**Product**
A four-wheel kit car with a gripper arm, driven by radio, for teaching robotics.

**Who and why**
Schools and clubs buy it in class sets through education dealers. Students build it, program it, follow walls and fetch light things.

**Volume and price**
- 200 a year
- Middle price: cost matters, but a broken arm in week one costs more

**Driving**
- Indoors, on dry, smooth floors
- At least 0.5 m/s; ground clearance at least 15 mm
- Turns round in a 350 mm lane, arm folded, without reversing
- Senses the wall on either side

**Arm and jaws**
- Payload 50 g
- Takes anything from a card to 45 mm wide
- Takes hold 25 mm above the floor or lower, at least 110 mm ahead of the car
- Swings at least 80° to either side
- Keeps its grip when power is cut
- Survives being held still by a student: 1.0 N m at the lifting joint, 0.2 N m at the jaw drive

**Size and mass**
- Stows in 280 x 230 x 180 mm (length, width, height)
- At most 1 kg

**Power and control**
- 11.1 V nominal, from the protected 18650 cells that schools own and charge outside the car
- 1.5 hours of lessons per charge
- One switch stops every drive
- A short circuit or a reversed battery must do no harm
- Driven from a phone; programmed over USB

**Building and repair**
- Students use hand tools only; we do anything that needs heat, solder or special tools
- Drives can be replaced singly

**Our shop**
A small workshop with a lathe, a mill, 3D printers, a laser cutter, a sheet brake and soldering benches. Outside suppliers offer moulding, casting, turning, anodising, circuit boards, hobby drives and standard fasteners.

# The design

## What the arm has to carry

The jaws must reach the floor well ahead of the car, which puts their middle about 178 mm from the lifting axis. There 50 g asks for 0.05 x 9.81 x 0.178 = 0.087 N m. The empty arm, estimated at 90 g, adds about 0.06, so lifting takes 0.15 N m.

The hard case is the student who holds the arm: 1.0 N m at the axis is 5.6 N at the jaws. That load sizes the arm.

## Turning round in a 350 mm lane

A steered front axle loses at once. With a 127 mm wheelbase and 30° of lock, the turning radius is 127 / tan 30° = 220 mm, a 440 mm circle before the body is added. Two driven rear wheels with a front castor turn easily, but the loaded arm lifts about 1.6 N off the rear wheels of an 8.8 N car, just when they must pull.

So all four wheels are driven and the car skids round. Scrubbing resists with the wheelbase and the drive works with the track. At 127 and 180 mm, with friction 0.7 and 9.3 N of loaded car, turning needs 0.7 x 9.3 x 63.6 / 90 = 4.6 N. Four TT gearmotors at 0.04 N m on 33 mm wheels give 4.8 N running and nearly twice that at their drivers' current limit. A wheelbase as long as the track would need 6.5 N.

Without load the motors turn at 200 rpm, or 0.69 m/s. Their stock wheels fit the flatted shafts, so wheels and tyres are bought.

## One deck, so that the arm folds low

The arm folds back to 22.5° above level, where its tips stand about 155 mm high. A second deck, 40 mm up with the arm on it, would make that 195 and miss the 180 mm limit. So there is one deck, 236 x 200 x 3 mm, with the board, battery and sensors under it.

The three cells are centred 12 mm behind the rear axle. With their holder they weigh 168 g, 140 mm behind the front axle: 0.23 N m, against 0.20 N m from the level arm and payload ahead of it.

Each gearmotor is clamped between two T-shaped plates that hang by their heads from the deck. Bent metal brackets would need their own screws into the deck; the T-plates need only the two screws that clamp the motor. They end 19.75 mm above the floor.

## Reaching the floor and swinging aside

A fixed arm aimed by the car would save a drive, but the brief asks the arm itself to swing 80° to either side. So a standard MG996R servo in the deck pans, and a second one on its horn tilts. Each gives 0.54 N m rated and 1.0 stalled, against the 0.15 that lifting needs.

The pan servo's own bearings carry the arm, about 0.18 N m of tipping moment with payload and 1.1 when a student holds it. A turntable would take that load off them; I leave it out for height and price, but that the bearings survive 1.1 N m isn't shown. If they fail the test, the turntable must go in.

The tilt servo lies in a folded holder and drives one leg of a U-bracket. The other leg turns on a flanged 3 x 8 x 4 ball bearing, so the load is not all on one side of the servo. This leg slides along the bearing, so bending errors don't spring the fork. Both brackets are 2 mm aluminium 5052, laser-cut and folded.

The tilt axis is 81 mm above the floor. At 22.5° below level the middle of the jaws is 17 mm up with a 45 mm object, and 20 mm with the jaws fully open.

## Jaws that stay parallel

Simple pivoted jaws would each lean asin(22.5 / 82) = 16° on a 45 mm object. The tangent is 0.29, about the friction of plastic, so they could squeeze it out. I use parallelograms: two geared cranks of 31.5 mm, with links that keep the fingers straight. From 2° to 62.5° they open the jaws from 0 to 2 x 31.5 x (sin 62.5° − sin 2°) = 53.7 mm.

A small servo would let go when switched off. A worm gearmotor holds without current. Its 34 rpm goes through a 12-tooth pinion to a 24-tooth crank, which turns at about 100°/s. At 0.1 N m rated, each jaw presses with at least 0.1 / (2 x 0.0315) = 1.6 N. With friction 0.3 two jaws hold 0.95 N, against a weight of 0.49 N. The controller still ramps pan and tilt at 60°/s while something is held.

The motor lies slantwise in the back palm's window, so both palms stay closed frames. Their weakest section is at the pinion's seat, where each keeps about 15 mm of width. With the arm held, 5.6 N x 102 mm = 570 N mm on 2 x 15 x 3² / 6 = 45 mm³ gives 13 MPa, and up to twice that at the seat's edge; acrylic breaks at about 70.

## Pivots in sheet that varies

Extruded acrylic varies by 5% in thickness. Shouldered pivots would jam or rattle, so the eight pivots are plain 3 mm clevis pins with push-on rings, set against a 0.3 mm feeler. The holes are cut small and reamed to 3 mm. The remaining play lets the fingers toe out, by an estimated 1 to 2°; the cranks can turn past shut to take this up and grip a card.

## What 200 a year allows

No mould pays at this volume. Flat pieces are laser-cut from 3 mm acrylic. The sensor housings, adapter block, motor mount, pinion and cranks have pockets, pegs or fine teeth, and are printed in PETG. Motors, servos, wheels, pins, sensors and driver modules are bought.

## One switch, and what happens in a short

Three cells in series feed a 6.3 A slow fuse, then the rocker switch, then the board. Two converters give 6.2 V to the motors and 5.9 V to the servos. With everything stalled they deliver 4.8 x 6.2 + 5 x 5.9 = 59 W, about 5.9 A from the battery at 90% efficiency, and 8.8 A at the cells' 2.5 V cut-off. That is above the fuse's rating, so the controller must end such stalls. A diode at the inlet shorts a reversed pack, so that the cells' own protection or the fuse cuts it off. An Arduino Nano and a Bluetooth module do the control; an ultrasonic module looks out on each side. The converters, the diode, the Nano and the Bluetooth module are not drawn in the program.

## Leads across two turning joints

The gripper's leads pass the tilt axis outside the bearing, so tilting only bends them. They join the tilt servo's lead at a tie near the pan axis, make a loose loop and go down a slot in the deck. Every lead to the board ends in a keyed plug.

## Building and repair

We solder the leads, press in the clinch nut and inserts, and stack the linkage face down on its pins. Students hang the motor plates, clamp in the motors, and screw on battery holder, sensors, pan servo and board. Then come the holder, tilt servo and hand, the plugs, the wheels and last the cells. Two screws release the grip drive, which comes out from behind.

## Check against the brief

- **Speed:** met, 0.69 m/s without load, and rolling on a level floor takes little of it: at 0.5 m/s the motors still pull about 2.7 N.
- **Clearance:** met, 19.75 mm.
- **350 mm lane:** the corners sweep about 305 mm. To be tested on grippy floors, where 4.8 N of running pull is little; if the car sticks, it needs stronger gearmotors.
- **Wall sensing:** met, one sensor a side.
- **Payload:** met by calculation; jaw friction to be tested.
- **Object width:** met, 0 to 53.7 mm.
- **Grip height and reach:** met, 20 mm up and about 125 mm ahead at worst.
- **Swing:** met, 90° each way, but only level or higher. Lower down, the arm would strike a front tyre or the deck's front corner, so the controller must prevent it.
- **Grip without power:** the worm holds, and about half the squeeze can go before 50 g slips. Creep in the plastic to be tested. The arm itself sinks slowly.
- **Held arm, 1.0 N m:** palms 13 MPa; links about 22 MPa if one finger takes it all. To be tested, with the pan servo's bearings. How long a stalled servo stands the heat must be worked out, so that the controller cuts it off in time.
- **Held jaws, 0.2 N m:** about 15 MPa in the printed teeth; to be tested. The worm doesn't yield, so prying the jaws harder can break teeth. This stays open; a slipping clutch, not in the model yet, would prevent it.
- **Stowed size:** met, about 250 x 205 x 155 mm.
- **Mass:** not shown. The drawn pieces come to about 900 g; leads, converters, Nano and Bluetooth module must be weighed and added.
- **Run time:** 3.5 Ah at 11.1 V over 1.5 hours allows 26 W. Wheels at half their stall current take 4 x 0.6 x 6.2 = 15 W, or 16.5 from the battery, which leaves about 9 W for arm and electronics. To be tested; ask the schools what their cells hold.
- **Stop switch:** met. **Short or reversed battery:** to be tested, with a diode chosen to outlast the fuse.
- **Phone and USB control:** provided for by the Bluetooth module and the Nano; to be tested.
- **Hand tools, single drives replaceable:** met, if we supply spare drives with their leads and plugs, and the grip motor with its pinion glued on.
- **Price:** not costed; to be done before release.

design.py (build123d, millimetres) builds the pieces and their assembly, and ends with product, the parts list, where each made piece names the folder of its shop programs. Its other words: bodies: what moves as one, the first standing still; joins: how the copies of a body hold; joints: a tree, each at 0 in the pose drawn; stops: copies that meet at the end of a range; loops: pins that close a linkage; couples: gears, screws, belts and cables; rolls: how it runs on the floor; cables: drawn only; order: each copy with the way it comes from, and how far; show: about six seconds of the product at work; along: threaded on before the wire is fixed; yearly: how many are made in a year; spec: the ratings, loads, sizes and flows of such a product; drives: what moves each axis; tools: tool points with their payload. Part 1 of 2:

FILE: design.py
"""Four-wheel kit car with a pan-tilt arm and a geared parallel gripper. x points forward, to the arm's end."""
from math import acos, atan2, cos, degrees, radians, sin, tan

from build123d import *


SHEET = 3                                   # extruded acrylic, bought to +-5% on its thickness
PLAY = 0.2                                  # tabs in slots
SHEET_PLAY = 0.25                           # room for a thick sheet
M3_HOLE, M3_FREE = 3.2, 3.4
NUT_FLATS, NUT_H, LOCK_NUT_H = 5.5, 2.4, 4  # ISO 4032 and ISO 10511 M3

# Wheel drive: TT gearmotor, shaft 5.4 with flats 3.7, two holes 17.5 apart
BOX_H, BOX_W, BOX_NOSE, BOX_TAIL = 22.5, 18.8, 11.2, 25.8
BOX_HOLE_X, BOX_HOLE_PITCH = 20.6, 17.5
NECK_END, CAN_END, MOTOR_END, CAN_D, CAN_FLATS = 38, 50, 53.8, 20, 15.4
TAG_X, TAG_Y = 52, 4                        # solder tags
AXLE_D, AXLE_FLATS, AXLE_L, AXLE_COLLAR = 5.4, 3.7, 37, 1
PLATE_X, MOTOR_Y = 43, 63.6
PAD, PAD_GAP = (24, 14), 0.5                # foam between gearbox and deck, which leaves room for the upper nut
HEAD_L, HEAD_H = 34, 5                      # the T-plate's head on the deck
STEM_W, STEM_L = 14, 28
AXLE_X = PLATE_X + BOX_HOLE_X
PLATE_IN, PLATE_OUT = MOTOR_Y - BOX_W / 2 - SHEET, MOTOR_Y + BOX_W / 2 + SHEET

# The TT gearmotor's stock wheel; z runs outward from the tyre's inner face
TYRE_R, TYRE_W, TYRE_EDGE = 33, 25, 1.2
TYRE_WALL, TYRE_STRETCH = 2.5, 0.55
TYRE_Y = PLATE_OUT + 1.5
RIM_R, RIM_BORE, RIM_INSET = 26.6, 24.9, 1
BAND_R = 27.5                               # keeps the tyre's beads apart
SPOKES, SPOKE_Z, SPOKE_T, SPOKE_R, LIP_R, LIP_Z = 5, 23.6, 2, 18.7, 21.8, 22
WINDOW_AT, WINDOW_R, WINDOW_FLARE = 13, 4, 19
DIMPLE_AT, DIMPLE_D, STUD_D = 14, 2.4, 1.1
CUP_R, CUP_BEVEL, CUP_FLOOR_R, CUP_Z, BUTTON_R, BUTTON_H = 7.6, 0.9, 6.4, 19.4, 4.2, 0.8
BOSS_R, BOSS_CORE, BARREL_STEP = 4.2, 3.4, (1.2, 2.5)
BOSS_Z = MOTOR_Y + BOX_W / 2 + AXLE_COLLAR - TYRE_Y
SOCKET_L = (AXLE_L - BOX_W) / 2 - AXLE_COLLAR
DRAFT, PRESS = 1, 0.04
SOCKET_PLAY, SOCKET_DRAFT, CRUSH, CRUSH_R, CRUSH_PITCH = 0.2, 0.6, 0.2, 0.5, 2.2  # ribs on the socket's flats
SPOKE_ANGLES = {(1, -1): 58, (-1, -1): 30, (1, 1): 12, (-1, 1): 50}

# Deck
DECK_L, DECK_W, DECK_R = 236, 200, 5
NOTCH_X, NOTCH_L, NOTCH_R = 64, 77, 4
DECK_Z = TYRE_R + BOX_H / 2 + PAD_GAP
DECK_TOP = DECK_Z + SHEET
SIDE_SLOT, SIDE_SLOT_Y, SIDE_SLOT_R = (31.5, 15), 51.5, 3.5
MID_SLOT, MID_SLOT_X = (16, 52), -27.7
ARM_SLOT, ARM_SLOT_AT = (12, 41), (88, 44.5)
PIN_WINDOW, WINDOW_INSET, SENSOR_SCREW_INSET = (14.2, 12), 14, 4.6
PILLARS = [(x, y) for x in (-36, 61) for y in (-37.5, 37.5)]
BATTERY_X, BATTERY_SLOT = -76, 9.5
SWITCH_AT, SWITCH_BODY, SWITCH_BEZEL = (-97, 51.7), (19, 12.8, 11), (21, 15, 2)  # KCD1 rocker
SWITCH_BLADE_X, SWITCH_BLADE_Z, ROCKER_THROW = 3.5, -15, 24

# Battery: holder for three 18650 cells, each with its protection circuit under the minus cap
CELL_D, CELL_L, CELL_PITCH, CELL_BAY = 18.5, 69, 20, 18.7
TRAY_L, TRAY_W, TRAY_H, TRAY_WALL = 78, 60.6, 18, 2
CELL_DROP, RIVET_HEAD = TRAY_WALL + CELL_BAY / 2, 0.8
CELL_SPRING = TRAY_L - 2 * TRAY_WALL - 2 * RIVET_HEAD - CELL_L
LEAD_Y, LEAD_DROP = (-12.3, -7), 2.6        # red, black
FUSE_AT, FUSE_D, FUSE_L = (-84, 37.5), 10, 38  # in-line holder for a 5 x 20 fuse
TIE_T, TIE_W = 1, 2.5                       # cable ties and their mounts
FUSE_DROP = TIE_T + FUSE_D / 2
WIRE, HEAVY_WIRE, FLAT_LEAD = 1.2, 1.8, 1.2  # 26 AWG, 20 AWG, ribbon

# Side sensor: HC-SR04, board 45 x 20, cans 16 on a pitch of 26
SONAR, SONAR_CAN_D, SONAR_CAN_H, SONAR_PITCH = (45, 20, 1.6), 16, 12.3, 26
PIN_PITCH, SONAR_PIN_TOP, SONAR_PIN_BACK = 2.54, 16.6, 1.7
SONAR_HOLES = (41, 16.5)
SONAR_SCREWS = [(side * SONAR_HOLES[0] / 2, side * SONAR_HOLES[1] / 2) for side in (1, -1)]
CRYSTAL, CRYSTAL_Y = (11.2, 4.6, 3.5), -7.6  # HC-49/S, on the cans' side
HEADER_Y, TAIL_D, TAIL_H = SONAR[1] / 2 - PIN_PITCH / 2, 1.8, 1.8  # the header's solder joints, on the cans' side
HOUSING, HOUSING_ROOM = (46.5, 20.4, 12.4), 0.5

# Servo MG996R: 42.7 high, 26.6 of it under the flange, holes on 49.5 x 10, spline of 25 teeth; z runs from the flange's underside
SERVO_L, SERVO_W, SERVO_MID, SERVO_BELOW, SERVO_ABOVE, SERVO_BOSS = 40.4, 20, 10, 26.6, 8, 4
FLANGE_L, FLANGE_T, SERVO_HOLE_PITCH = 54, 2.5, (49.5, 10)
SPLINE_D, SPLINE_TEETH, SPLINE_TOP = 5.9, 25, 16.1
HORN_D, HORN_T, HORN_TOP, HORN_PCD = 20, 2.5, SPLINE_TOP + 2, 14
GROMMET_Z, GROMMET_OUT = 4 - SERVO_BELOW, 1.5

# Arm brackets
ALU, BEND_R, PIVOT_HOLE = 2, 2, 8
PAN_X, PAN_POSE, TILT_POSE = 81, -3, 52.5
TILT_X, TILT_RISE = 2 * SERVO_MID, 15.5
FORK_W, FORK_L, FORK_B, FORK_HOLES = 56, 52, 25, (16, 22, 32)
HOLDER_L, HOLDER_H, WALL_L, WALL_Y, WALL_R = 58, 28, 44, 24, 5
TAB_W, TAB_R, LEDGE_Y, TONGUE_Y, RELIEF = 8.5, 4, 16, -13, 2
SPARE_HOLE, SPARE_Y = 3.8, (0.8, 10.8)
TAB_Y = HORN_TOP + ALU - FORK_W / 2
HOLDER_Z = DECK_TOP + HORN_TOP
IDLER_W, IDLER_FLANGE, IDLER_RACE = 4, (9.5, 1), 4.6  # F693ZZ, 3 x 8 x 4
IDLER_SEAT, IDLER_LEAD_IN = PIVOT_HOLE + 0.03, 0.3  # reamed; the leg slides on the outer ring, so the fork is never sprung
CLINCH_HOLE, CLINCH_H = 4.2, 1.5            # the clinch nut stands outside the wall as the bearing's spacer

# Hand; x runs along the arm from the tilt axis, z is square to the palm
BLOCK = (13, 44.5, 16)
BLOCK_FLOOR, BLOCK_SCREW_Y = 3, 17.5
INSERT_D, INSERT_ROOM, BLOCK_INSERT, TANG_INSERT = 4, 0.8, 4, 3  # M3 heat-set inserts and their lengths
TANG_X, ROOT_X = FORK_L + BLOCK_FLOOR, FORK_L + BLOCK[0]
TANG_HALF, TANG_SCREWS = 10.2, [(TANG_X + 5.5, side * 6) for side in (-1, 1)]
PALM_HALF, PALM_NOSE_HALF, PALM_HIP, PALM_SHOULDER, PALM_END = 20.3, 7.3, 76, 106.5, 121
PALM_WINDOW, PALM_WINDOW_X, PIVOT_BOSS_R, SEAT_D, SEAT_RING = (42.5, 26), 89.3, 6, 17, 2.5
PALM_BAR, PALM_FILLET = 8, 1                # the front palm's bar between the cranks' pivots
MODULE, CRANK_TEETH, PINION_TEETH, PRESSURE_ANGLE, DEDENDUM, BACKLASH = 1.125, 24, 12, 20, 1.4, 0.24
PINION_L, PINION_SHIFT, PINION_ADDENDUM, PINION_BEARING, PINION_VENT = 10, 0.3, 0.7, 163, 1.5
CRANK_X, CRANK_Y, GUIDE_X, GUIDE_Y = 96, MODULE * CRANK_TEETH / 2, 117, 5.5
LINK_L, LINK_W, LINK_EYE, CRANK_W, GRIP_POSE = 31.5, 3, 6.5, 7.4, 37.5
GRIP_SHUT, GRIP_OPEN = 2, 62.5              # the cranks' angles from parallel where the jaws meet and at the stop
GRIP_SQUEEZE = 5                            # they can turn this far past shut, to take up the pivots' play
PEG_AT, PEG_D, PEG_H, PEG_PLAY = 7.5, 3.6, 2.5, 0.5  # the stop peg behind each crank
FINGER_R, FINGER_BACK, FINGER_FRONT, FINGER_TIP = 5, 2.7, 8.3, 55.2
KNUCKLE_X, JAW_L, JAW_TEETH, JAW_DEPTH = (19, 26.5), 9.6, 5, 0.7
JAW_Y = CRANK_Y + LINK_L * sin(radians(GRIP_SHUT))
LAYER_GAP = 0.15
PIN_HOLE = 3                                # reamed H7 in every piece that a pin passes
PIN_D, PIN_L, PIN_HEAD_D, PIN_HEAD_H, PIN_CHAMFER = PIN_HOLE - 0.04, 16, 5, 1, 0.4  # ISO 2341 A, 3 h11
PIN_POINT, PIN_POINT_ANGLE = 1, 30          # the standard's end chamfer; the ring bites short of it on any sheet
PIN_TOP = 2 * SHEET + LAYER_GAP + 0.05
RING_D, RING_T, RING_H = 8, 0.25, 0.6       # pushed on against a 0.3 feeler, which sets the end play on any sheet
PINION_REACH = MODULE * ((CRANK_TEETH + PINION_TEETH) / 2 + PINION_SHIFT)
PINION_AT = (CRANK_X + PINION_REACH * cos(radians(PINION_BEARING)), -CRANK_Y + PINION_REACH * sin(radians(PINION_BEARING)))
KNUCKLE = (GUIDE_X - CRANK_X, CRANK_Y - GUIDE_Y)
PALM_PIVOTS = [(x, side * y) for x, y in ((CRANK_X, CRANK_Y), (GUIDE_X, GUIDE_Y)) for side in (1, -1)]
# N20 worm gearmotor with encoder, 3 mm shaft with one flat, M1.6 face holes 9 apart
WORM_W, WORM_T, WORM_NOSE, WORM_TAIL, WORM_END, WORM_SCREW_PITCH = 12, 10, 5, 13, 28, 9
WORM_SHAFT_D, WORM_FLAT, WORM_SHAFT_L = 3, 2.5, 10
ENCODER_L, ENCODER_PLUG = 5.5, (10.5, 6, 3.5)
WORM_DROP, WORM_PLAY = 0.4, 0.3             # its face lies just behind the front palm
WORM_BEARING = 21                           # it lies in the palm's window, between the cranks' pivots
MOUNT_T, MOUNT_PAD_R, MOUNT_FLOOR = 3, 4, 1.4
SPIGOT_D, SPIGOT_H = SEAT_D - PLAY, 5.4     # stays below the crank when both sheets are thin

# Control board, parts downward under the deck
BOARD_X, BOARD_W, BOARD_T, BOARD_R, PILLAR_H = (-41, 66), 85, 1.6, 2, 8
BOARD_BAY_X, BOARD_BAY_W = -19, 62          # clears the battery and the middle slot
BOARD_Z = DECK_Z - PILLAR_H
SOCKET_Y = 38
XH_PITCH, XH_W, XH_H, XH_MATED = 2.5, 5.75, 7, 9.8  # JST XH
VH_PITCH, VH_W, VH_H, VH_MATED = 3.96, 8.5, 10.9, 16.5  # JST VH
CORNERS = [(1, -1), (1, 1), (-1, -1), (-1, 1)]  # front right, front left, rear right, rear left
MOTOR_SOCKETS = [(sx * (AXLE_X - TAG_X), sy * SOCKET_Y) for sx, sy in CORNERS]
SERVO_SOCKETS = [(60, -3), (60, 7)]         # pan, tilt
SONAR_SOCKETS = [(0, -SOCKET_Y), (0, SOCKET_Y)]
GRIP_SOCKET = (46, SOCKET_Y)
DRIVER, DRIVER_ROWS = (8 * PIN_PITCH, 5 * PIN_PITCH, 1.6), 4 * PIN_PITCH  # DRV8833 carrier on two rows of eight pins
DRIVERS = [(7.5, -25.5), (7.5, 25.5), (54, -23.5)]  # right wheels, left wheels, grip
POWER_SOCKET, VH_POST = (-7, 19), 2         # it lies on its side and faces the battery

LOW, HIGH = (Align.CENTER, Align.CENTER, Align.MIN), (Align.CENTER, Align.CENTER, Align.MAX)


def polar(r, angle):
    return (r * cos(radians(angle)), r * sin(radians(angle)))


def turned(profile):
    """A body of revolution about z, from (radius, z) corners."""
    with BuildPart() as body:
        with BuildSketch(Plane.XZ):
            Polygon(*profile, align=None)
        revolve(axis=Axis.Z)
    return body.part


def flatted(d, flats, one=False):
    """The section of a shaft with two flats, or one."""
    with BuildSketch() as section:
        Circle(d / 2)
        with Locations((0, (flats - d) / 2 if one else 0)):
            Rectangle(d + 1, flats, mode=Mode.INTERSECT)
    return section.sketch


def gear(teeth, addendum=1, shift=0, turn=0):
    """Involute teeth; addendum and profile shift are in modules, the first tooth stands at the angle turn."""
    pitch_r = MODULE * teeth / 2
    base_r, tip_r, root_r = pitch_r * cos(radians(PRESSURE_ANGLE)), pitch_r + (shift + addendum) * MODULE, pitch_r + (shift - DEDENDUM) * MODULE
    unrolled = lambda r: degrees(tan(acos(base_r / r)) - acos(base_r / r))
    thicker = shift * MODULE * tan(radians(PRESSURE_ANGLE)) - BACKLASH / 4
    half = lambda r: 90 / teeth + degrees(thicker / pitch_r) + unrolled(pitch_r) - unrolled(r)
    flank = (base_r, (2 * base_r + tip_r) / 3, tip_r)
    with BuildSketch() as wheel:
        with BuildLine():
            for k in range(teeth):
                a, step = turn + k * 360 / teeth, 360 / teeth
                ThreePointArc(*[polar(r, a - half(r)) for r in flank])
                Line(polar(tip_r, a - half(tip_r)), polar(tip_r, a + half(tip_r)))
                ThreePointArc(*[polar(r, a + half(r)) for r in flank])
                ThreePointArc(polar(base_r, a + half(base_r)), polar(root_r, a + step / 2), polar(base_r, a + step - half(base_r)))
        make_face()
    return wheel.sketch


def servo_holes():
    """The four flange holes, seen from the servo's shaft."""
    return [(SERVO_MID + sx * SERVO_HOLE_PITCH[0] / 2, sy * SERVO_HOLE_PITCH[1] / 2) for sx, sy in CORNERS]


def horn_holes(turn=0):
    return [polar(HORN_PCD / 2, turn + 90 * k) for k in range(4)]


# ---- Chassis ----

def make_deck():
    with BuildPart() as deck:
        with BuildSketch() as plan:
            Rectangle(DECK_L, DECK_W)
            with GridLocations(2 * NOTCH_X, DECK_W, 2, 2):
                Rectangle(NOTCH_L, DECK_W - 2 * PLATE_OUT, mode=Mode.SUBTRACT)
            fillet([v for v in plan.vertices() if abs(v.Y) > DECK_W / 2 - 1], DECK_R)
            fillet([v for v in plan.vertices() if abs(abs(v.Y) - PLATE_OUT) < 0.01], NOTCH_R)
            # Motor plates: a slot for the inner one, a notch in the edge for the outer one
            with GridLocations(2 * PLATE_X, 2 * PLATE_IN + SHEET, 2, 2):
                Rectangle(STEM_W + PLAY, SHEET + SHEET_PLAY + 0.1, mode=Mode.SUBTRACT)
            with GridLocations(2 * PLATE_X, 2 * PLATE_OUT - SHEET, 2, 2):
                Rectangle(STEM_W + PLAY, SHEET + SHEET_PLAY + 0.1, mode=Mode.SUBTRACT)
            # Cable ways
            with GridLocations(0, 2 * SIDE_SLOT_Y, 1, 2):
                RectangleRounded(*SIDE_SLOT, SIDE_SLOT_R, mode=Mode.SUBTRACT)
            for at, (width, length) in (((MID_SLOT_X, 0), MID_SLOT), (ARM_SLOT_AT, ARM_SLOT)):
                with Locations(at):
                    SlotOverall(length, width, rotation=90, mode=Mode.SUBTRACT)
            # Sensor stations, left, right and front: a window for the pins and one screw
            for angle, edge in ((90, DECK_W / 2), (-90, DECK_W / 2), (0, DECK_L / 2)):
                with Locations(polar(edge - WINDOW_INSET, angle)):
                    Rectangle(*PIN_WINDOW, rotation=angle + 90, mode=Mode.SUBTRACT)
                with Locations(polar(edge - SENSOR_SCREW_INSET, angle)):
                    Circle(M3_HOLE / 2, mode=Mode.SUBTRACT)
            # Pan servo, with a notch for its grommet
            with Locations((PAN_X, -SERVO_MID)):
                RectangleRounded(SERVO_W + 2 * PLAY, SERVO_L + 2 * PLAY, 1, mode=Mode.SUBTRACT)
            with Locations((PAN_X, SERVO_L / 2 - SERVO_MID)):
                RectangleRounded(4.6, 2 * (GROMMET_OUT + 2 * PLAY), 1, mode=Mode.SUBTRACT)
            with Locations(*[(PAN_X + y, -x) for x, y in servo_holes()], *PILLARS):
                Circle(M3_HOLE / 2, mode=Mode.SUBTRACT)
            with Locations((BATTERY_X, -CELL_PITCH), (BATTERY_X, CELL_PITCH)):
                SlotOverall(BATTERY_SLOT, M3_HOLE, rotation=90, mode=Mode.SUBTRACT)
            with Locations(SWITCH_AT):
                Rectangle(SWITCH_BODY[0] + PLAY, SWITCH_BODY[1] + PLAY, mode=Mode.SUBTRACT)
        extrude(amount=SHEET)
    return deck.part


def make_motor_plate():
    """A T that hangs by its head; y = 0 is the deck's top."""
    with BuildPart() as plate:
        with BuildSketch() as plan:
            Rectangle(HEAD_L, HEAD_H, align=(Align.CENTER, Align.MIN))
            Rectangle(STEM_W, STEM_L, align=(Align.CENTER, Align.MAX))
            fillet(plan.vertices().group_by(Axis.Y)[-1], 0.8)
            fillet(plan.vertices().group_by(Axis.Y)[0], 2)
            with Locations((0, TYRE_R - DECK_TOP)), GridLocations(0, BOX_HOLE_PITCH, 1, 2):
                Circle(M3_FREE / 2, mode=Mode.SUBTRACT)
        extrude(amount=SHEET)
    return plate.part


def make_motor_pad():
    """As fitted: squeezed from 0.8."""
    with BuildPart() as pad:
        Box(*PAD, PAD_GAP, align=HIGH)
    return pad.part


def make_gearbox():
    """The TT gearmotor's case: shaft along z, motor toward +x."""
    with BuildPart() as case:
        with BuildSketch(Plane.XY.offset(-BOX_W / 2)) as side:
            with Locations(((BOX_TAIL - BOX_NOSE) / 2, 0)):
                Rectangle(BOX_NOSE + BOX_TAIL, BOX_H)
            fillet(side.vertices().group_by(Axis.X)[0], 4)
        extrude(amount=BOX_W)
        extrude(Plane.YZ.offset(BOX_TAIL) * flatted(CAN_D + 2, CAN_FLATS + 2), NECK_END - BOX_TAIL)
        with Locations((-BOX_NOSE - 2.5, 0)):
            Box(5, 5, 3)
            Hole(1.4)
        with Locations((BOX_HOLE_X / 2 + 0.7, 0, BOX_W / 2)):
            Cylinder(2, 1.8, align=LOW)
        with Locations((NECK_END - 4, 0, CAN_FLATS / 2 + 1.5), (NECK_END - 4, 0, -CAN_FLATS / 2 - 1.5)):
            Box(2.5, 4, 2)  # hooks of the motor strap
        Hole(AXLE_D / 2 + 0.05)
        with Locations((BOX_HOLE_X, 0)), GridLocations(0, BOX_HOLE_PITCH, 1, 2):
            Hole(M3_HOLE / 2)
    return case.part


def make_motor_can():
    with BuildPart() as can:
        extrude(Plane.YZ.offset(NECK_END) * flatted(CAN_D, CAN_FLATS), CAN_END - NECK_END)
    return can.part


def make_motor_cap():
    """The brush cap, with two solder tags."""
    with BuildPart() as cap:
        extrude(Plane.YZ.offset(CAN_END) * flatted(CAN_D, CAN_FLATS), MOTOR_END - CAN_END)
        with BuildSketch(Plane.YZ.offset(MOTOR_END)):
            Circle(4)
        extrude(amount=1.2)
        with Locations((TAG_X, 0, -CAN_FLATS / 2)), GridLocations(0, 2 * TAG_Y, 1, 2):
            Box(0.6, 2, 1.5, align=HIGH)
    return cap.part


def make_axle():
    with BuildPart() as axle:
        extrude(flatted(AXLE_D, AXLE_FLATS), AXLE_L / 2, both=True)
        Cylinder(AXLE_D / 2, BOX_W + 0.2)
        with Locations((0, 0, (BOX_W + AXLE_COLLAR + 0.1) / 2), (0, 0, -(BOX_W + AXLE_COLLAR + 0.1) / 2)):
            Cylinder(3.5, AXLE_COLLAR - 0.1)
    return axle.part


def spider_underside():
    """(radius, z) along the back of the cup and the spokes, from the boss to the barrel."""
    lean, cup_back, spoke_back, lip_back = tan(radians(DRAFT)), CUP_Z - SPOKE_T, SPOKE_Z - SPOKE_T, LIP_Z - SPOKE_T
    barrel = RIM_BORE - (lip_back - RIM_INSET) * lean
    return [(BOSS_R + (cup_back - BOSS_Z) * lean, cup_back), (CUP_FLOOR_R + 1.2, cup_back), (CUP_R + 1.2, spoke_back), (SPOKE_R - 0.5, spoke_back),
            (LIP_R - 0.5, lip_back), (barrel - BARREL_STEP[0], lip_back), (barrel - BARREL_STEP[0], lip_back - BARREL_STEP[1]), (barrel, lip_back - BARREL_STEP[1])]


def make_hub():
    face, lean = TYRE_W - RIM_INSET, tan(radians(DRAFT))
    band_edge, underside = BAND_R - (TYRE_W / 2 - TYRE_WALL) * lean, spider_underside()
    with BuildPart() as hub:
        with BuildSketch(Plane.XZ) as section:
            Polygon((0, BOSS_Z), (BOSS_R, BOSS_Z), *underside, (RIM_BORE, RIM_INSET), (RIM_R, RIM_INSET), (RIM_R, TYRE_WALL),
                    (band_edge, TYRE_WALL), (BAND_R, TYRE_W / 2), (band_edge, TYRE_W - TYRE_WALL), (RIM_R, TYRE_W - TYRE_WALL), (RIM_R, face + 0.4),
                    (RIM_R - 1.3, face + 0.4), (RIM_R - 1.6, face - 0.3), (LIP_R + 1.7, face - 0.3), (LIP_R + 1, LIP_Z), (LIP_R, LIP_Z), (SPOKE_R, SPOKE_Z),
                    (CUP_R, SPOKE_Z), (CUP_R - CUP_BEVEL, SPOKE_Z - CUP_BEVEL), (CUP_FLOOR_R, CUP_Z),
                    (BUTTON_R + 0.2, CUP_Z), (BUTTON_R, CUP_Z + BUTTON_H), (0, CUP_Z + BUTTON_H), align=None)
            for corner, radius in ((underside[0], 0.8), (underside[2], 0.6), ((SPOKE_R, SPOKE_Z), 2), ((RIM_R, TYRE_WALL), 0.5), ((RIM_R, TYRE_W - TYRE_WALL), 0.5)):
                fillet(section.vertices().sort_by_distance((*corner, 0))[0], radius)
        revolve(axis=Axis.Z)
        # Windows between the spokes, with draft
        for k in range(SPOKES):
            for z in (LIP_Z - SPOKE_T - 0.2, face):
                grow = (z - SPOKE_Z) * lean
                r, far = WINDOW_R + grow, LIP_R - 0.1 + grow
                touch = Vector(WINDOW_AT, 0) + Vector(polar(r, 90 + WINDOW_FLARE))
                along = Vector(polar(1, WINDOW_FLARE))
                corner = touch + along * (((touch.dot(along)) ** 2 + far ** 2 - touch.length ** 2) ** 0.5 - touch.dot(along))
                with BuildSketch(Plane.XY.offset(z).rotated((0, 0, 360 * (k + 0.5) / SPOKES))):
                    with BuildLine():
                        ThreePointArc((touch.X, -touch.Y), (WINDOW_AT - r, 0), touch)
                        Line(touch, corner)
                        ThreePointArc(corner, (far, 0), (corner.X, -corner.Y))
                        Line((corner.X, -corner.Y), (touch.X, -touch.Y))
                    make_face()
            loft(ruled=True, mode=Mode.SUBTRACT)
        with Locations((0, 0, SPOKE_Z)), PolarLocations(DIMPLE_AT, SPOKES):
            Cylinder(DIMPLE_D / 2, 0.6, align=HIGH, mode=Mode.SUBTRACT)
            Cylinder(STUD_D / 2, 0.6, align=HIGH)
        # Socket for the TT shaft with four crush ribs, its lead-in, and the core above it
        extrude(Plane.XY.offset(BOSS_Z) * flatted(AXLE_D + SOCKET_PLAY, AXLE_FLATS + SOCKET_PLAY), SOCKET_L + 0.5, taper=SOCKET_DRAFT, mode=Mode.SUBTRACT)
        with Locations((0, 0, BOSS_Z)), GridLocations(CRUSH_PITCH, AXLE_FLATS - CRUSH + 2 * CRUSH_R, 2, 2):
            Cylinder(CRUSH_R, SOCKET_L + 1, align=LOW)
        with Locations((0, 0, BOSS_Z)):
            Cone(AXLE_D / 2 + 0.3, AXLE_FLATS / 2 - 0.3, 1.4, align=LOW, mode=Mode.SUBTRACT)
        with Locations((0, 0, BOSS_Z + SOCKET_L)):
            Cone(BOSS_CORE / 2, BOSS_CORE / 2 - 0.3, CUP_Z + BUTTON_H - SPOKE_T - BOSS_Z - SOCKET_L, align=LOW, mode=Mode.SUBTRACT)
    return hub.part


def make_tyre():
    bead = RIM_R - TYRE_STRETCH
    with BuildPart() as tyre:
        with BuildSketch(Plane.XZ) as section:
            with Locations((bead, 0)):
                Rectangle(TYRE_R - bead, TYRE_W, align=Align.MIN)
            chamfer(section.vertices().group_by(Axis.X)[-1], TYRE_EDGE)
            with Locations((bead, TYRE_W / 2)):
                RectangleRounded(2 * (TYRE_R - TYRE_WALL - bead), TYRE_W - 2 * TYRE_WALL, 1, mode=Mode.SUBTRACT)
        revolve(axis=Axis.Z)
    return tyre.part


def make_sensor_housing():
    """z = 0 bears on the sensor's board; +y lies against the deck."""
    width, height, depth = HOUSING
    lug = depth - WINDOW_INSET + PIN_WINDOW[1] / 2 - PLAY
    with BuildPart() as housing:
        Box(width, height, depth, align=LOW)
        with GridLocations(SONAR_PITCH, 0, 2, 1):
            Hole(SONAR_CAN_D / 2 + 0.15)
            Cone(SONAR_CAN_D / 2 + 0.5, SONAR_CAN_D / 2 - 0.5, 1, align=LOW, mode=Mode.SUBTRACT)
        with Locations((0, 0, depth)), GridLocations(SONAR_PITCH, 0, 2, 1):
            Cone(SONAR_CAN_D / 2 - 0.5, SONAR_CAN_D / 2 + 0.6, 1.1, align=HIGH, mode=Mode.SUBTRACT)
        with Locations(*SONAR_SCREWS):
            Cylinder(0.75, 5, align=LOW, mode=Mode.SUBTRACT)  # pilots for the board's screws
        # The lug in the deck's window keeps it from turning about its one screw
        with BuildSketch(Plane.YZ):
            Polygon((height / 2, 0), (height / 2 + 2, 0), (height / 2 + 2, lug - 2), (height / 2, lug), align=None)
        extrude(amount=PIN_WINDOW[0] / 2 - PLAY, both=True)
        # Room for the crystal, open to the lower edge, and for the header's solder joints
        with BuildSketch():
            with Locations((0, CRYSTAL_Y + CRYSTAL[1] / 2 + HOUSING_ROOM)):
                RectangleRounded(CRYSTAL[0] + 2 * HOUSING_ROOM, height / 2, CRYSTAL[1] / 2, align=(Align.CENTER, Align.MAX))
        extrude(amount=CRYSTAL[2] + HOUSING_ROOM, mode=Mode.SUBTRACT)
        with Locations((0, HEADER_Y)):
            Box(3 * PIN_PITCH + TAIL_D + 2 * HOUSING_ROOM, height - 2 * HEADER_Y, TAIL_H + HOUSING_ROOM, align=LOW, mode=Mode.SUBTRACT)
        with Locations(Plane((0, height / 2, depth - SENSOR_SCREW_INSET), z_dir=(0, 1, 0))):
            Hole(1.25, 8.5)  # pilot for a 2.9 tapping screw
    return housing.part


def make_sonar_board():
    with BuildPart() as board:
        Box(*SONAR, align=HIGH)
        with GridLocations(*SONAR_HOLES, 2, 2):
            Hole(1)
        with Locations((0, -1, -SONAR[2])), GridLocations(14, 0, 3, 1):
            Box(4, 9, 1.5, align=HIGH)
        with BuildSketch():
            with Locations((0, CRYSTAL_Y)):
                SlotOverall(*CRYSTAL[:2])
        extrude(amount=CRYSTAL[2])
        with Locations((0, HEADER_Y)), GridLocations(PIN_PITCH, 0, 4, 1):
            Cone(TAIL_D / 2, 0.4, TAIL_H, align=LOW)
    return board.part


def make_sonar_can():
    with BuildPart() as can:
        Cylinder(SONAR_CAN_D / 2, SONAR_CAN_H, align=LOW)
        with Locations((0, 0, SONAR_CAN_H)):
            Hole(SONAR_CAN_D / 2 - 1.1, 1)
    return can.part


def make_sonar_mesh():
    with BuildPart() as mesh:
        with Locations((0, 0, SONAR_CAN_H - 1)):
            Cylinder(SONAR_CAN_D / 2 - 1.1, 0.6, align=LOW)
    return mesh.part


def make_sonar_header():
    with BuildPart() as header:
        with Locations((0, HEADER_Y, -SONAR[2] - PIN_PITCH / 2)):
            Box(4 * PIN_PITCH, PIN_PITCH, PIN_PITCH)
            with Locations((0, 0, -SONAR_PIN_BACK)), GridLocations(PIN_PITCH, 0, 4, 1):
                Box(0.8, 0.8, SONAR_PIN_BACK, align=LOW)
                Box(0.8, SONAR_PIN_TOP - HEADER_Y, 0.8, align=(Align.CENTER, Align.MIN, Align.CENTER))
    return header.part


def make_battery_holder():
    """z = 0 lies against the deck, the cells hang below."""
    with BuildPart() as tray:
        Box(TRAY_L, TRAY_W, CELL_DROP, align=HIGH)
        Box(20, TRAY_W, CELL_DROP + 3.3, align=HIGH)  # lips that snap over the cells
        with BuildSketch(Plane.YZ):
            with Locations((0, -CELL_DROP)), GridLocations(CELL_PITCH, 0, 3, 1):
                Circle(CELL_BAY / 2)
        extrude(amount=TRAY_L / 2, both=True, mode=Mode.SUBTRACT)
        for side in (1, -1):
            end = Plane((side * TRAY_L / 2, 0, 0), x_dir=(0, side, 0), z_dir=(side, 0, 0))
            with BuildSketch(end) as wall:
                Rectangle(TRAY_W, TRAY_H, align=(Align.CENTER, Align.MAX))
                fillet(wall.vertices().group_by(Axis.Y)[0], 3.5)
            extrude(amount=-TRAY_WALL)
            chamfer([e for e in tray.faces().sort_by(Axis.X)[-(side > 0)].edges() if e.center().Z < -1], 0.6)
            with Locations(end), Locations((0, -CELL_DROP)), GridLocations(CELL_PITCH, 0, 3, 1):
                CounterBoreHole(1.5, 4, 1.2, TRAY_WALL)
            with BuildSketch(end):
                with Locations((-CELL_PITCH / 2, -CELL_DROP + 1)):
                    SlotOverall(10, 2, rotation=90)
            extrude(amount=-1.2, mode=Mode.SUBTRACT)
        for y in (-CELL_PITCH, CELL_PITCH):
            with Locations(Plane((0, y, -TRAY_WALL), z_dir=(0, 0, -1))):
                CounterSinkHole(M3_HOLE / 2, 3.4, TRAY_WALL, 90)
                Cylinder(3.4, 2, align=LOW, mode=Mode.SUBTRACT)
    return tray.part


def make_battery_rivet():
    """z = 0 is the inside of the holder's end wall."""
    with BuildPart() as rivet:
        add(turned([(0, RIVET_HEAD), (3, RIVET_HEAD), (3, 0), (1.5, 0), (1.5, -0.8), (3, -0.8), (3, -1.2), (1.6, -1.2), (1.4, -1.7), (0.8, -1.7), (0.8, -0.5), (0, -0.5)]))
    return rivet.part


def make_battery_spring():
    """The minus contact: a rivet with its conical spring."""
    with BuildPart() as spring:
        add(make_battery_rivet())
        add(turned([(2.2, RIVET_HEAD), (3, RIVET_HEAD), (4.5, RIVET_HEAD + CELL_SPRING), (3.7, RIVET_HEAD + CELL_SPRING)]))
    return spring.part


def make_cell():
    with BuildPart() as cell:
        Cylinder(CELL_D / 2, CELL_L - 1.2, align=LOW)
        chamfer(cell.edges().filter_by(GeomType.CIRCLE), 0.4)
        Cylinder(3.3, CELL_L, align=LOW)
    return cell.part


def make_fuse_holder():
    """Along z; the cap at the +z end twists off to change the fuse."""
    r, end = FUSE_D / 2, FUSE_L / 2
    with BuildPart() as holder:
        add(turned([(0, -end), (r / 2, -end), (r, 4 - end), (r, end - 14), (r - 0.5, end - 14), (r - 0.5, end - 13.5), (r, end - 13.5), (r, end - 4), (r / 2, end), (0, end)]))
    return holder.part


def make_fuse_clip():
    """A self-adhesive mount whose tie goes round the fuse holder and the two leads that pass it, along x."""
    with BuildPart() as clip:
        Box(FUSE_D + 2 * TIE_T, FUSE_D + 2 * TIE_T, TIE_T, align=LOW)
        for grow, mode in ((TIE_T, Mode.ADD), (0, Mode.SUBTRACT)):
            with BuildSketch(Plane.YZ):
                with Locations((0, FUSE_DROP)):
                    Circle(FUSE_D / 2 + grow)
                with Locations((0, TIE_T + FUSE_D + HEAVY_WIRE / 2)):
                    SlotCenterToCenter(HEAVY_WIRE + 2 * PLAY, HEAVY_WIRE + 2 * (PLAY + grow))
                    with Locations((0, -HEAVY_WIRE / 2)):
                        Rectangle(2 * (HEAVY_WIRE + 2 * PLAY + grow), HEAVY_WIRE)
            extrude(amount=TIE_W / 2, both=True, mode=mode)
    return clip.part


def make_switch():
    with BuildPart() as switch:
        Box(*SWITCH_BEZEL, align=LOW)
        chamfer(switch.edges().group_by(Axis.Z)[-1], 0.4)
        Box(*SWITCH_BODY, align=HIGH)
        for side in (1, -1):
            with BuildSketch(Plane.XZ):
                wall = side * SWITCH_BODY[0] / 2
                # The sprung barb's shoulder is a ramp, which draws tight on a thin or a thick sheet
                Polygon((wall, -SHEET), (wall + side * PLAY, -SHEET), (wall + side * 0.7, -SHEET - 0.4), (wall, -SHEET - 4), align=None)
            extrude(amount=3, both=True)
        with Locations((0, 0, -SWITCH_BODY[2])), GridLocations(2 * SWITCH_BLADE_X, 0, 2, 1):
            Box(0.8, 4.8, 6, align=HIGH)
        with Locations((0, 0, SWITCH_BEZEL[2])):
            Box(15.6, 10.6, 8, align=HIGH, mode=Mode.SUBTRACT)
        with Locations(Rot(90, 0, 0)):
            Cylinder(1.05, SWITCH_BODY[1] - 0.8, mode=Mode.SUBTRACT)
    return switch.part


def make_rocker():
    """Drawn level; it pivots about y."""
    with BuildPart() as rocker:
        with BuildSketch(Plane.XZ):
            with BuildLine():
                ThreePointArc((-6.6, 3.8), (0, 3.1), (6.6, 3.8))
                Polyline((6.6, 3.8), (7.6, 0), (7.3, -2), (-7.3, -2), (-7.6, 0), (-6.6, 3.8))
            make_face()
        extrude(amount=5.1, both=True)
        with Locations(Rot(90, 0, 0)):
            Cylinder(1, SWITCH_BODY[1] - 1)
    return rocker.part


def make_control_board():
    with BuildPart() as board:
        with BuildSketch() as plan:
            with Locations((BOARD_X[0], 0)):
                Rectangle(BOARD_X[1] - BOARD_X[0], BOARD_W, align=(Align.MIN, Align.CENTER))
                Rectangle(BOARD_BAY_X - BOARD_X[0], BOARD_BAY_W, align=(Align.MIN, Align.CENTER), mode=Mode.SUBTRACT)
            fillet(plan.vertices(), BOARD_R)
            with Locations(*PILLARS):
                Circle(M3_HOLE / 2, mode=Mode.SUBTRACT)
            with Locations((POWER_SOCKET[0], -POWER_SOCKET[1])), GridLocations(0, VH_PITCH, 1, 2):
                Circle(0.85, mode=Mode.SUBTRACT)
        extrude(amount=BOARD_T)
    return board.part


def make_socket(poles, pitch=XH_PITCH, width=XH_W, height=XH_H):
    """A shrouded header with a keyway."""
    length = (poles - 1) * pitch + 4.9
    with BuildPart() as socket:
        Box(length, width, height, align=LOW)
        with Locations((0, 0, 2)):
            Box(length - 1.6, width - 1.6, height, align=LOW, mode=Mode.SUBTRACT)
            Box(1.5, width, height, align=(Align.CENTER, Align.MIN, Align.MIN), mode=Mode.SUBTRACT)
    return socket.part


def make_power_socket():
    """Right-angled: its two posts bend into the board, which lies toward -y."""
    with BuildPart() as socket:
        add(make_socket(2, VH_PITCH, VH_W, VH_H))
        with Locations((0, 0, -VH_POST)), GridLocations(VH_PITCH, 0, 2, 1):
            Box(1.1, 1.1, VH_POST, align=LOW)
            with Locations((0, 0.55)):
                Box(1.1, VH_W / 2 + BOARD_T + 2, 1.1, align=(Align.CENTER, Align.MAX, Align.CENTER))
    return socket.part


def make_plug(poles, pitch=XH_PITCH, width=XH_W, mated=XH_MATED):
    length = (poles - 1) * pitch + 4.9
    with BuildPart() as plug:
        with Locations((0, 0, 2)):
            Box(length - 1.6, width - 1.6 + PRESS, mated - 2, align=LOW)
            Box(1.3, width / 2, mated - 2, align=(Align.CENTER, Align.MIN, Align.MIN))
        with Locations((0, 0, mated)):
            Box(length, width - 1.6, 1, align=HIGH)
    return plug.part


def make_motor_driver():
    """A small board with the chip, standing on its two pin strips."""
    with BuildPart() as module:
        with GridLocations(0, DRIVER_ROWS, 1, 2):
            Box(DRIVER[0], PIN_PITCH, PIN_PITCH, align=LOW)
        with Locations((0, 0, PIN_PITCH)):
            Box(*DRIVER, align=LOW)
        with Locations((0, 0, PIN_PITCH + DRIVER[2])):
            Box(5, 4.4, 1.1, align=LOW)
    return module.part


def make_pillar():
    with BuildPart() as pillar:
        with BuildSketch():
            RegularPolygon(NUT_FLATS / 2, 6, major_radius=False)
            Circle(1.5, mode=Mode.SUBTRACT)
        extrude(amount=PILLAR_H)
    return pillar.part


# ---- Arm ----

def make_servo():
    end = SERVO_MID - SERVO_L / 2
    with BuildPart() as servo:
        with BuildSketch(Plane.XY.offset(-SERVO_BELOW)):
            with Locations((SERVO_MID, 0)):
                RectangleRounded(SERVO_L, SERVO_W, 1)
        extrude(amount=SERVO_BELOW + SERVO_ABOVE)
        chamfer(servo.edges().group_by(Axis.Z)[-1] + servo.edges().group_by(Axis.Z)[0], 0.5)
        # Seams of the three-part case
        for z in (-SERVO_BELOW + 4.5, -0.5):
            with BuildSketch(Plane.XY.offset(z)):
                with Locations((SERVO_MID, 0)):
                    Rectangle(SERVO_L + 1, SERVO_W + 1)
                    RectangleRounded(SERVO_L - 0.5, SERVO_W - 0.5, 0.8, mode=Mode.SUBTRACT)
            extrude(amount=0.3, mode=Mode.SUBTRACT)
        # Flanges, with open holes and a rib each
        with BuildSketch():
            with Locations((SERVO_MID, 0)):
                RectangleRounded(FLANGE_L, SERVO_W - 1.4, 1.5)
            for x, y in servo_holes():
                with Locations((x, y)):
                    Circle(2.1, mode=Mode.SUBTRACT)
                with Locations((x + (2 if x > 0 else -2), y)):
                    Rectangle(4, 2.4, mode=Mode.SUBTRACT)
        extrude(amount=FLANGE_T)
        with BuildSketch(Plane.XZ):
            with Locations((SERVO_MID, FLANGE_T)):
                Polygon((-FLANGE_L / 2 + 0.5, 0), (FLANGE_L / 2 - 0.5, 0), (SERVO_L / 2, 2), (-SERVO_L / 2, 2), align=None)
        extrude(amount=0.7, both=True)
        # Gear cover, label plate and output boss
        with BuildSketch(Plane.XY.offset(SERVO_ABOVE)):
            Circle(9)
            Rectangle(24.5, 18, align=(Align.MIN, Align.CENTER))
        extrude(amount=2.5)
        with Locations((0, 0, SERVO_ABOVE)):
            with Locations((19.5, 0)):
                Cylinder(7, 1.8, align=LOW)
            with Locations((18, 0)):
                Box(12, 16.6, 3, align=LOW)
            with Locations((11, 0)):
                Cylinder(2.2, 2.9, align=LOW)
            Cylinder(6.7, SERVO_BOSS - 0.6, align=LOW)
            Cylinder(5.4, SERVO_BOSS, align=LOW)
            Cylinder(SPLINE_D / 2 + 0.05, 6, align=LOW, mode=Mode.SUBTRACT)
        with Locations((end, 0, GROMMET_Z)):
            Box(2 * GROMMET_OUT, 4, 3)
        with Locations((SERVO_MID, 0, -SERVO_BELOW)), GridLocations(SERVO_L - 6, SERVO_W - 6, 2, 2):
            Cylinder(1.7, 0.8, align=LOW, mode=Mode.SUBTRACT)  # case screws
    return servo.part


def spline_section():
    with BuildSketch() as section:
        Polygon(*[polar(SPLINE_D / 2 - 0.3 * (k % 2), 180 * k / SPLINE_TEETH) for k in range(2 * SPLINE_TEETH)], align=None)
    return section.sketch


def make_servo_shaft():
    with BuildPart() as shaft:
        with Locations((0, 0, SERVO_ABOVE)):
            Cylinder(SPLINE_D / 2, SERVO_BOSS + PLAY, align=LOW)
        extrude(Plane.XY.offset(SPLINE_TOP) * spline_section(), SERVO_ABOVE + SERVO_BOSS + PLAY - SPLINE_TOP)
        with Locations((0, 0, SPLINE_TOP)):
            Hole(1.5, 6)
    return shaft.part


def make_horn():
    with BuildPart() as horn:
        with Locations((0, 0, HORN_TOP)):
            Cylinder(HORN_D / 2, HORN_T, align=HIGH)
            Cylinder(4.5, HORN_T + 3.2, align=HIGH)
        extrude(Plane.XY.offset(SPLINE_TOP) * spline_section(), -5, mode=Mode.SUBTRACT)
        with Locations((0, 0, HORN_TOP)):
            Hole(M3_HOLE / 2)
            with Locations(*horn_holes()):
                Hole(1.5)
    return horn.part


def holder_base():
    """The flat floor of the servo holder, up to where its bends begin; the pan axis is the origin."""
    tab_root, wall_root, tongue = TAB_Y + ALU + BEND_R, WALL_Y - ALU - BEND_R, HOLDER_L - 2 * (TAB_W + RELIEF)
    with BuildSketch() as base:
        with Locations((SERVO_MID, tab_root)):
            Rectangle(HOLDER_L, LEDGE_Y - tab_root, align=(Align.CENTER, Align.MIN))
            Rectangle(WALL_L, wall_root - tab_root, align=(Align.CENTER, Align.MIN))
            Rectangle(tongue, tab_root - TONGUE_Y, align=(Align.CENTER, Align.MAX))
            with GridLocations(tongue + RELIEF, 0, 2, 1):
                Circle(RELIEF / 2, mode=Mode.SUBTRACT)
        fillet(base.vertices().group_by(Axis.Y)[0], 3)
        fillet([v for v in base.vertices() if abs(v.Y - LEDGE_Y) < 0.01], 1)
        Circle(PIVOT_HOLE / 2, mode=Mode.SUBTRACT)
        with Locations(*horn_holes(45)):
            Circle(M3_HOLE / 2, mode=Mode.SUBTRACT)
    return base.sketch


def holder_spare_holes():
    return [(SERVO_MID + side * SERVO_HOLE_PITCH[0] / 2, y) for side in (1, -1) for y in SPARE_Y]


def holder_wall():
    """The back wall above its bend; y is the height over the floor's underside."""
    with BuildSketch() as wall:
        with Locations((SERVO_MID, ALU + BEND_R)):
            Rectangle(WALL_L, HOLDER_H - ALU - BEND_R, align=(Align.CENTER, Align.MIN))
        fillet(wall.vertices().group_by(Axis.Y)[-1], WALL_R)
        with Locations((TILT_X, TILT_RISE)):
            Circle(CLINCH_HOLE / 2, mode=Mode.SUBTRACT)
    return wall.sketch


def holder_tabs():
    """The two tabs for the servo's flanges, above their bends."""
    with BuildSketch() as tabs:
        with Locations((SERVO_MID, ALU + BEND_R)), GridLocations(HOLDER_L - TAB_W, 0, 2, 1):
            Rectangle(TAB_W, HOLDER_H - ALU - BEND_R, align=(Align.CENTER, Align.MIN))
        top = tabs.vertices().group_by(Axis.Y)[-1].sort_by(Axis.X)
        fillet([top[0], top[-1]], TAB_R)
        with Locations(*[(x, TILT_RISE + y) for x, y in servo_holes()]):
            Circle(M3_HOLE / 2, mode=Mode.SUBTRACT)
    return tabs.sketch


def bend_section(centre, toward):
    """A quarter ring of the aluminium sheet, in the quadrant that toward names."""
    with BuildSketch() as ring:
        with Locations(centre):
            Circle(BEND_R + ALU)
            Circle(BEND_R, mode=Mode.SUBTRACT)
            Rectangle(10, 10, align=[Align.MIN if way > 0 else Align.MAX for way in toward], mode=Mode.INTERSECT)
    return ring.sketch


def make_servo_holder():
    outer = ALU + BEND_R
    with BuildPart() as holder:
        extrude(holder_base(), ALU)
        extrude(Plane.YZ.offset(SERVO_MID) * bend_section((WALL_Y - outer, outer), (1, -1)), WALL_L / 2, both=True)
        extrude(Plane.XZ.offset(-WALL_Y) * holder_wall(), ALU)
        for side in (1, -1):
            extrude(Plane.YZ.offset(SERVO_MID + side * (HOLDER_L - TAB_W) / 2) * bend_section((TAB_Y + outer, outer), (-1, -1)), TAB_W / 2, both=True)
        extrude(Plane.XZ.offset(-TAB_Y - ALU) * holder_tabs(), ALU)
        with Locations(*[(x, y, ALU) for x, y in holder_spare_holes()]):
            Hole(SPARE_HOLE / 2, ALU)
    return holder.part


def fork_leg(pivot_hole):
    """One leg of the U-bracket up to its bend; the tilt axis is the origin."""
    with BuildSketch() as leg:
        Rectangle(FORK_L - ALU - BEND_R, FORK_B, align=(Align.MIN, Align.CENTER))
        Circle(FORK_B / 2)
        Circle(pivot_hole / 2, mode=Mode.SUBTRACT)
        with Locations(*horn_holes(), *[(x, 0) for x in FORK_HOLES]):
            Circle(M3_HOLE / 2, mode=Mode.SUBTRACT)
    return leg.sketch


def fork_web():
    """The web between the bends, with the block's pilot and screw holes."""
    with BuildSketch() as web:
        Rectangle(FORK_W - 2 * (ALU + BEND_R), FORK_B)
        Circle(PIVOT_HOLE / 2, mode=Mode.SUBTRACT)
        with GridLocations(2 * BLOCK_SCREW_Y, 0, 2, 1):
            Circle(M3_FREE / 2, mode=Mode.SUBTRACT)
    return web.sketch


def make_u_bracket():
    outer = ALU + BEND_R
    with BuildPart() as fork:
        extrude(Plane.YZ.offset(FORK_L - ALU) * fork_web(), ALU)
        for side in (1, -1):
            extrude(bend_section((FORK_L - outer, side * (FORK_W / 2 - outer)), (1, side)), FORK_B / 2, both=True)
            extrude(Plane.XZ.offset(side * (FORK_W - ALU) / 2) * fork_leg(IDLER_SEAT), ALU / 2, both=True)
        chamfer(fork.edges().group_by(Axis.Y)[-1].filter_by(lambda e: e.geom_type == GeomType.CIRCLE and abs(e.radius - IDLER_SEAT / 2) < 0.01), IDLER_LEAD_IN)
    return fork.part


def make_idler_outer():
    """z = 0 is the face under the flange."""
    flange_d, flange_t = IDLER_FLANGE
    bore, far = IDLER_RACE / 2 + 0.05, flange_t - IDLER_W
    with BuildPart() as ring:
        add(turned([(bore, far + 0.2), (3.4, far + 0.2), (3.4, far), (PIVOT_HOLE / 2 - 0.2, far), (PIVOT_HOLE / 2, far + 0.2), (PIVOT_HOLE / 2, 0), (flange_d / 2, 0),
                    (flange_d / 2, flange_t), (3.4, flange_t), (3.4, flange_t - 0.2), (bore, flange_t - 0.2)]))
    return ring.part


def make_idler_inner():
    with BuildPart() as ring:
        Cylinder(IDLER_RACE / 2, IDLER_W, align=LOW)
        Hole(1.5)
    return ring.part


def make_cable_clip():
    """A self-adhesive mount with its cable tie; the leads run along x."""
    with BuildPart() as clip:
        Box(8, 10, TIE_T, align=LOW)
        with BuildSketch(Plane.YZ):
            with Locations((0, 2.6)):
                RectangleRounded(9.6, 5.2, 1.5)
                RectangleRounded(9.6 - 2 * TIE_T, 5.2 - 2 * TIE_T, 0.5, mode=Mode.SUBTRACT)
        extrude(amount=TIE_W / 2, both=True)
    return clip.part


# ---- Hand ----

def palm_outline():
    """The hip's slanted edges run on into the block as the tang."""
    half = [(TANG_X, TANG_HALF), (PALM_HIP, PALM_HALF), (PALM_SHOULDER, PALM_HALF), (PALM_END, PALM_NOSE_HALF)]
    with BuildSketch() as outline:
        Polygon(*[(x, -y) for x, y in half], *half[::-1], align=None)
    return outline.sketch

def make_adapter_block():
    """The tang lies in a recess that is open to the back, and two screws clamp it flat against the front cheek."""
    length, width, depth = BLOCK
    with BuildPart() as block:
        with Locations((FORK_L, 0)):
            Box(length, width, depth, align=(Align.MIN, Align.CENTER, Align.CENTER))
        with BuildSketch(Plane.XY.offset(SHEET)):
            add(palm_outline())
            offset(amount=PLAY / 2, kind=Kind.INTERSECTION)
        extrude(amount=-depth, mode=Mode.SUBTRACT)
        chamfer([e for e in block.edges().group_by(Axis.Z)[0] if FORK_L + 1 < e.center().X < ROOT_X - 1 and abs(e.center().Y) < BLOCK_SCREW_Y], 0.5)
        with Locations(*[(x, y, SHEET) for x, y in TANG_SCREWS]):
            Cylinder(INSERT_D / 2, TANG_INSERT + INSERT_ROOM, align=LOW, mode=Mode.SUBTRACT)
        with Locations(Plane.YZ.offset(FORK_L)):
            with GridLocations(2 * BLOCK_SCREW_Y, 0, 2, 1):
                Cylinder(INSERT_D / 2, BLOCK_INSERT + 2 * INSERT_ROOM, align=LOW, mode=Mode.SUBTRACT)
            Cylinder(PIVOT_HOLE / 2 - 0.15, ALU - 0.2, align=HIGH)  # pilot
        chamfer(block.edges().group_by(Axis.X)[0], 0.4)
    return block.part


def palm_window(solid_to):
    with BuildSketch() as window:
        with Locations((PALM_WINDOW_X, 0)):
            SlotOverall(*PALM_WINDOW)
        with Locations(*PALM_PIVOTS[:2]):
            Circle(PIVOT_BOSS_R, mode=Mode.SUBTRACT)
        with Locations(PINION_AT):
            Circle(SEAT_D / 2 + SEAT_RING, mode=Mode.SUBTRACT)
        with Locations((PINION_AT[0], solid_to)):
            Rectangle(CRANK_X - PINION_AT[0], PALM_HALF, align=(Align.MIN, Align.MAX), mode=Mode.SUBTRACT)  # solid behind the driven crank
    return window.sketch


def palm_plan(window):
    """A palm with the given window, whose corners are rounded against cracks."""
    with BuildSketch() as plan:
        add(palm_outline())
        for opening in window.faces():
            add(offset(offset(opening, -PALM_FILLET, mode=Mode.PRIVATE), PALM_FILLET, mode=Mode.PRIVATE), mode=Mode.SUBTRACT)
        with Locations(PINION_AT):
            Circle(SEAT_D / 2, mode=Mode.SUBTRACT)
        with Locations(*PALM_PIVOTS):
            Circle(PIN_HOLE / 2, mode=Mode.SUBTRACT)
        with Locations(*TANG_SCREWS):
            Circle(M3_FREE / 2, mode=Mode.SUBTRACT)
    return plan.sketch


def make_front_palm():
    """Each crank's peg runs in a curved slot, whose inner end stops the jaws when they are wide open."""
    first, last = GRIP_SHUT - GRIP_SQUEEZE, GRIP_OPEN - degrees(PEG_PLAY / 2 / PEG_AT)
    with BuildPart() as palm:
        with BuildSketch(mode=Mode.PRIVATE) as window:
            add(palm_window(0))
            with Locations((CRANK_X, 0)):
                Rectangle(PALM_BAR, 2 * CRANK_Y, mode=Mode.SUBTRACT)
            for side in (1, -1):
                SlotArc(Edge.make_three_point_arc(*[Vector(CRANK_X, side * CRANK_Y) - Vector(polar(PEG_AT, side * a)) for a in (first, (first + last) / 2, last)]), PEG_D + PEG_PLAY)
        extrude(palm_plan(window.sketch), SHEET)
    return palm.part


def make_back_palm():
    with BuildPart() as palm:
        with BuildSketch(mode=Mode.PRIVATE) as window:
            add(palm_window(PIVOT_BOSS_R - CRANK_Y))
            with Locations(Pos(*PINION_AT) * Rot(0, 0, WORM_BEARING)):
                Rectangle(WORM_END, WORM_W + 2 * WORM_PLAY, align=(Align.MIN, Align.CENTER))  # room for the motor
        extrude(palm_plan(window.sketch), SHEET)
    return palm.part


def make_motor_mount():
    """The spigot fills the palms' seat, and the tail spreads the tang screws' load; z = 0 is the back of the palm, the origin the pinion's axis."""
    screws, bed = [(x - PINION_AT[0], y - PINION_AT[1]) for x, y in TANG_SCREWS], SHEET - WORM_DROP
    with BuildPart() as mount:
        Cylinder(SPIGOT_D / 2, SPIGOT_H, align=LOW)
        chamfer(mount.edges().group_by(Axis.Z)[-1], 0.3)
        with BuildSketch():
            Circle(SPIGOT_D / 2)
            with Locations(*screws):
                Circle(MOUNT_PAD_R)
            make_hull()
            with Locations(*screws):
                Circle(M3_FREE / 2, mode=Mode.SUBTRACT)
        extrude(amount=-MOUNT_T)
        # The gearbox lies in a pocket, with two screws into its face
        with BuildSketch(Plane.XY.offset(bed).rotated((0, 0, WORM_BEARING))):
            with Locations((-WORM_NOSE - WORM_PLAY, 0)):
                RectangleRounded(2 * SEAT_D, WORM_W + WORM_PLAY, 2, align=(Align.MIN, Align.CENTER))
            with Locations((WORM_SCREW_PITCH / 2, 0)):
                Rectangle(SEAT_D, SEAT_D, align=(Align.MIN, Align.CENTER))
        extrude(amount=-bed - MOUNT_T, mode=Mode.SUBTRACT)
        with Locations((0, 0, SPIGOT_H)):
            Hole(2.2)
            with PolarLocations(WORM_SCREW_PITCH / 2, 2, WORM_BEARING + 90):
                CounterBoreHole(1, 1.8, SPIGOT_H - bed - MOUNT_FLOOR)
    return mount.part


def make_worm_gearmotor():
    """The shaft leaves the face z = 0; the motor lies toward +y."""
    with BuildPart() as motor:
        with Locations((0, (WORM_TAIL - WORM_NOSE) / 2)):
            Box(WORM_W, WORM_NOSE + WORM_TAIL, WORM_T, align=HIGH)
        fillet(motor.edges().filter_by(Axis.Z).group_by(Axis.Y)[0], 2)
        end = Plane((0, WORM_TAIL, -WORM_T / 2), x_dir=(1, 0, 0), z_dir=(0, 1, 0))
        extrude(end * flatted(WORM_W, WORM_T - 0.2), WORM_END - WORM_TAIL)
        Cylinder(2, 0.7, align=LOW)
        with Locations((0, 0, 0.7)):
            Hole(WORM_SHAFT_D / 2 + 0.03, WORM_T - 0.5)
        with GridLocations(WORM_SCREW_PITCH, 0, 2, 1):
            Cylinder(0.8, 3.5, align=HIGH, mode=Mode.SUBTRACT)
    return motor.part


def make_worm_encoder():
    """The board on the motor's tail, with the magnet disc and the six-pole plug of its lead."""
    with BuildPart() as encoder:
        with Locations((0, WORM_END)):
            Box(WORM_W, 1.2, WORM_T + ENCODER_PLUG[2], align=(Align.CENTER, Align.MIN, Align.MAX))
        with Locations((0, WORM_END, -WORM_T)):
            Box(*ENCODER_PLUG, align=(Align.CENTER, Align.MAX, Align.MAX))
        with Locations(Plane((0, WORM_END + ENCODER_L, -WORM_T / 2), z_dir=(0, 1, 0))):
            Cylinder(4.5, 2.5, align=HIGH)
            Cylinder(1.5, ENCODER_L, align=HIGH)
    return encoder.part


def make_worm_shaft():
    with BuildPart() as shaft:
        with Locations((0, 0, 2)):
            Cylinder(WORM_SHAFT_D / 2, WORM_T + 0.8, align=HIGH)
        extrude(flatted(WORM_SHAFT_D, WORM_FLAT, one=True), WORM_SHAFT_L)
    return shaft.part


def make_pinion():
    with BuildPart() as pinion:
        extrude(gear(PINION_TEETH, PINION_ADDENDUM, PINION_SHIFT), PINION_L)
        extrude(flatted(WORM_SHAFT_D + 0.1, WORM_FLAT + 0.1, one=True), WORM_SHAFT_L - WORM_DROP - SHEET - LAYER_GAP + 0.5, mode=Mode.SUBTRACT)
        Cone(WORM_SHAFT_D / 2 + 0.4, WORM_SHAFT_D / 2 - 0.6, 1, align=LOW, mode=Mode.SUBTRACT)
        Hole(PINION_VENT / 2)
    return pinion.part


def make_crank():
    """The teeth stand a quarter pitch off the arm, so that one piece meshes with itself."""
    with BuildPart() as crank:
        with BuildSketch():
            add(gear(CRANK_TEETH, turn=90 / CRANK_TEETH))
            with Locations((LINK_L / 2, 0)):
                SlotCenterToCenter(LINK_L, CRANK_W)
            with Locations((0, 0), (LINK_L, 0)):
                Circle(PIN_HOLE / 2, mode=Mode.SUBTRACT)
        extrude(amount=SHEET)
        with Locations((-PEG_AT, 0)):
            Cylinder(PEG_D / 2, PEG_H, align=HIGH)
        chamfer(crank.edges().group_by(Axis.Z)[0], 0.3)
    return crank.part


def make_link():
    with BuildPart() as link:
        with BuildSketch() as plan:
            Rectangle(LINK_L, LINK_W, align=(Align.MIN, Align.CENTER))
            with Locations((0, 0), (LINK_L, 0)):
                Circle(LINK_EYE / 2)
            fillet([v for v in plan.vertices() if abs(abs(v.Y) - LINK_W / 2) < 0.01], 1.5)
            with Locations((0, 0), (LINK_L, 0)):
                Circle(PIN_HOLE / 2, mode=Mode.SUBTRACT)
        extrude(amount=SHEET)
    return link.part


def make_finger_plate():
    """The crank's pin is the origin, the jaw faces +y. The jaws meet just before the cranks stand parallel."""
    lean, jaw, tooth = atan2(KNUCKLE[1], KNUCKLE[0]), JAW_Y, JAW_L / JAW_TEETH
    edge = lambda side, x: (x, x * tan(lean) + side * FINGER_R / cos(lean))
    bend_x = (FINGER_BACK + FINGER_R / cos(lean)) / tan(lean)
    heel = [polar(FINGER_R, degrees(lean) + a) for a in (90, 180, 270)]
    teeth = [p for k in range(JAW_TEETH) for x in [FINGER_TIP - k * tooth] for p in ((x, jaw), (x - 0.2 * tooth, jaw), (x - 0.6 * tooth, jaw - JAW_DEPTH))]
    with BuildPart() as finger:
        with BuildSketch():
            with BuildLine():
                ThreePointArc(*heel)
                Polyline(heel[2], (bend_x, FINGER_BACK), (FINGER_TIP - FINGER_FRONT + FINGER_BACK, FINGER_BACK), (FINGER_TIP, FINGER_FRONT), *teeth,
                         (FINGER_TIP - JAW_L, jaw), (FINGER_TIP - JAW_L - jaw + FINGER_FRONT, FINGER_FRONT), (KNUCKLE_X[1], FINGER_FRONT), edge(1, KNUCKLE_X[0]), heel[0])
            make_face()
            with Locations((0, 0), KNUCKLE):
                Circle(PIN_HOLE / 2, mode=Mode.SUBTRACT)
        extrude(amount=SHEET)
    return finger.part
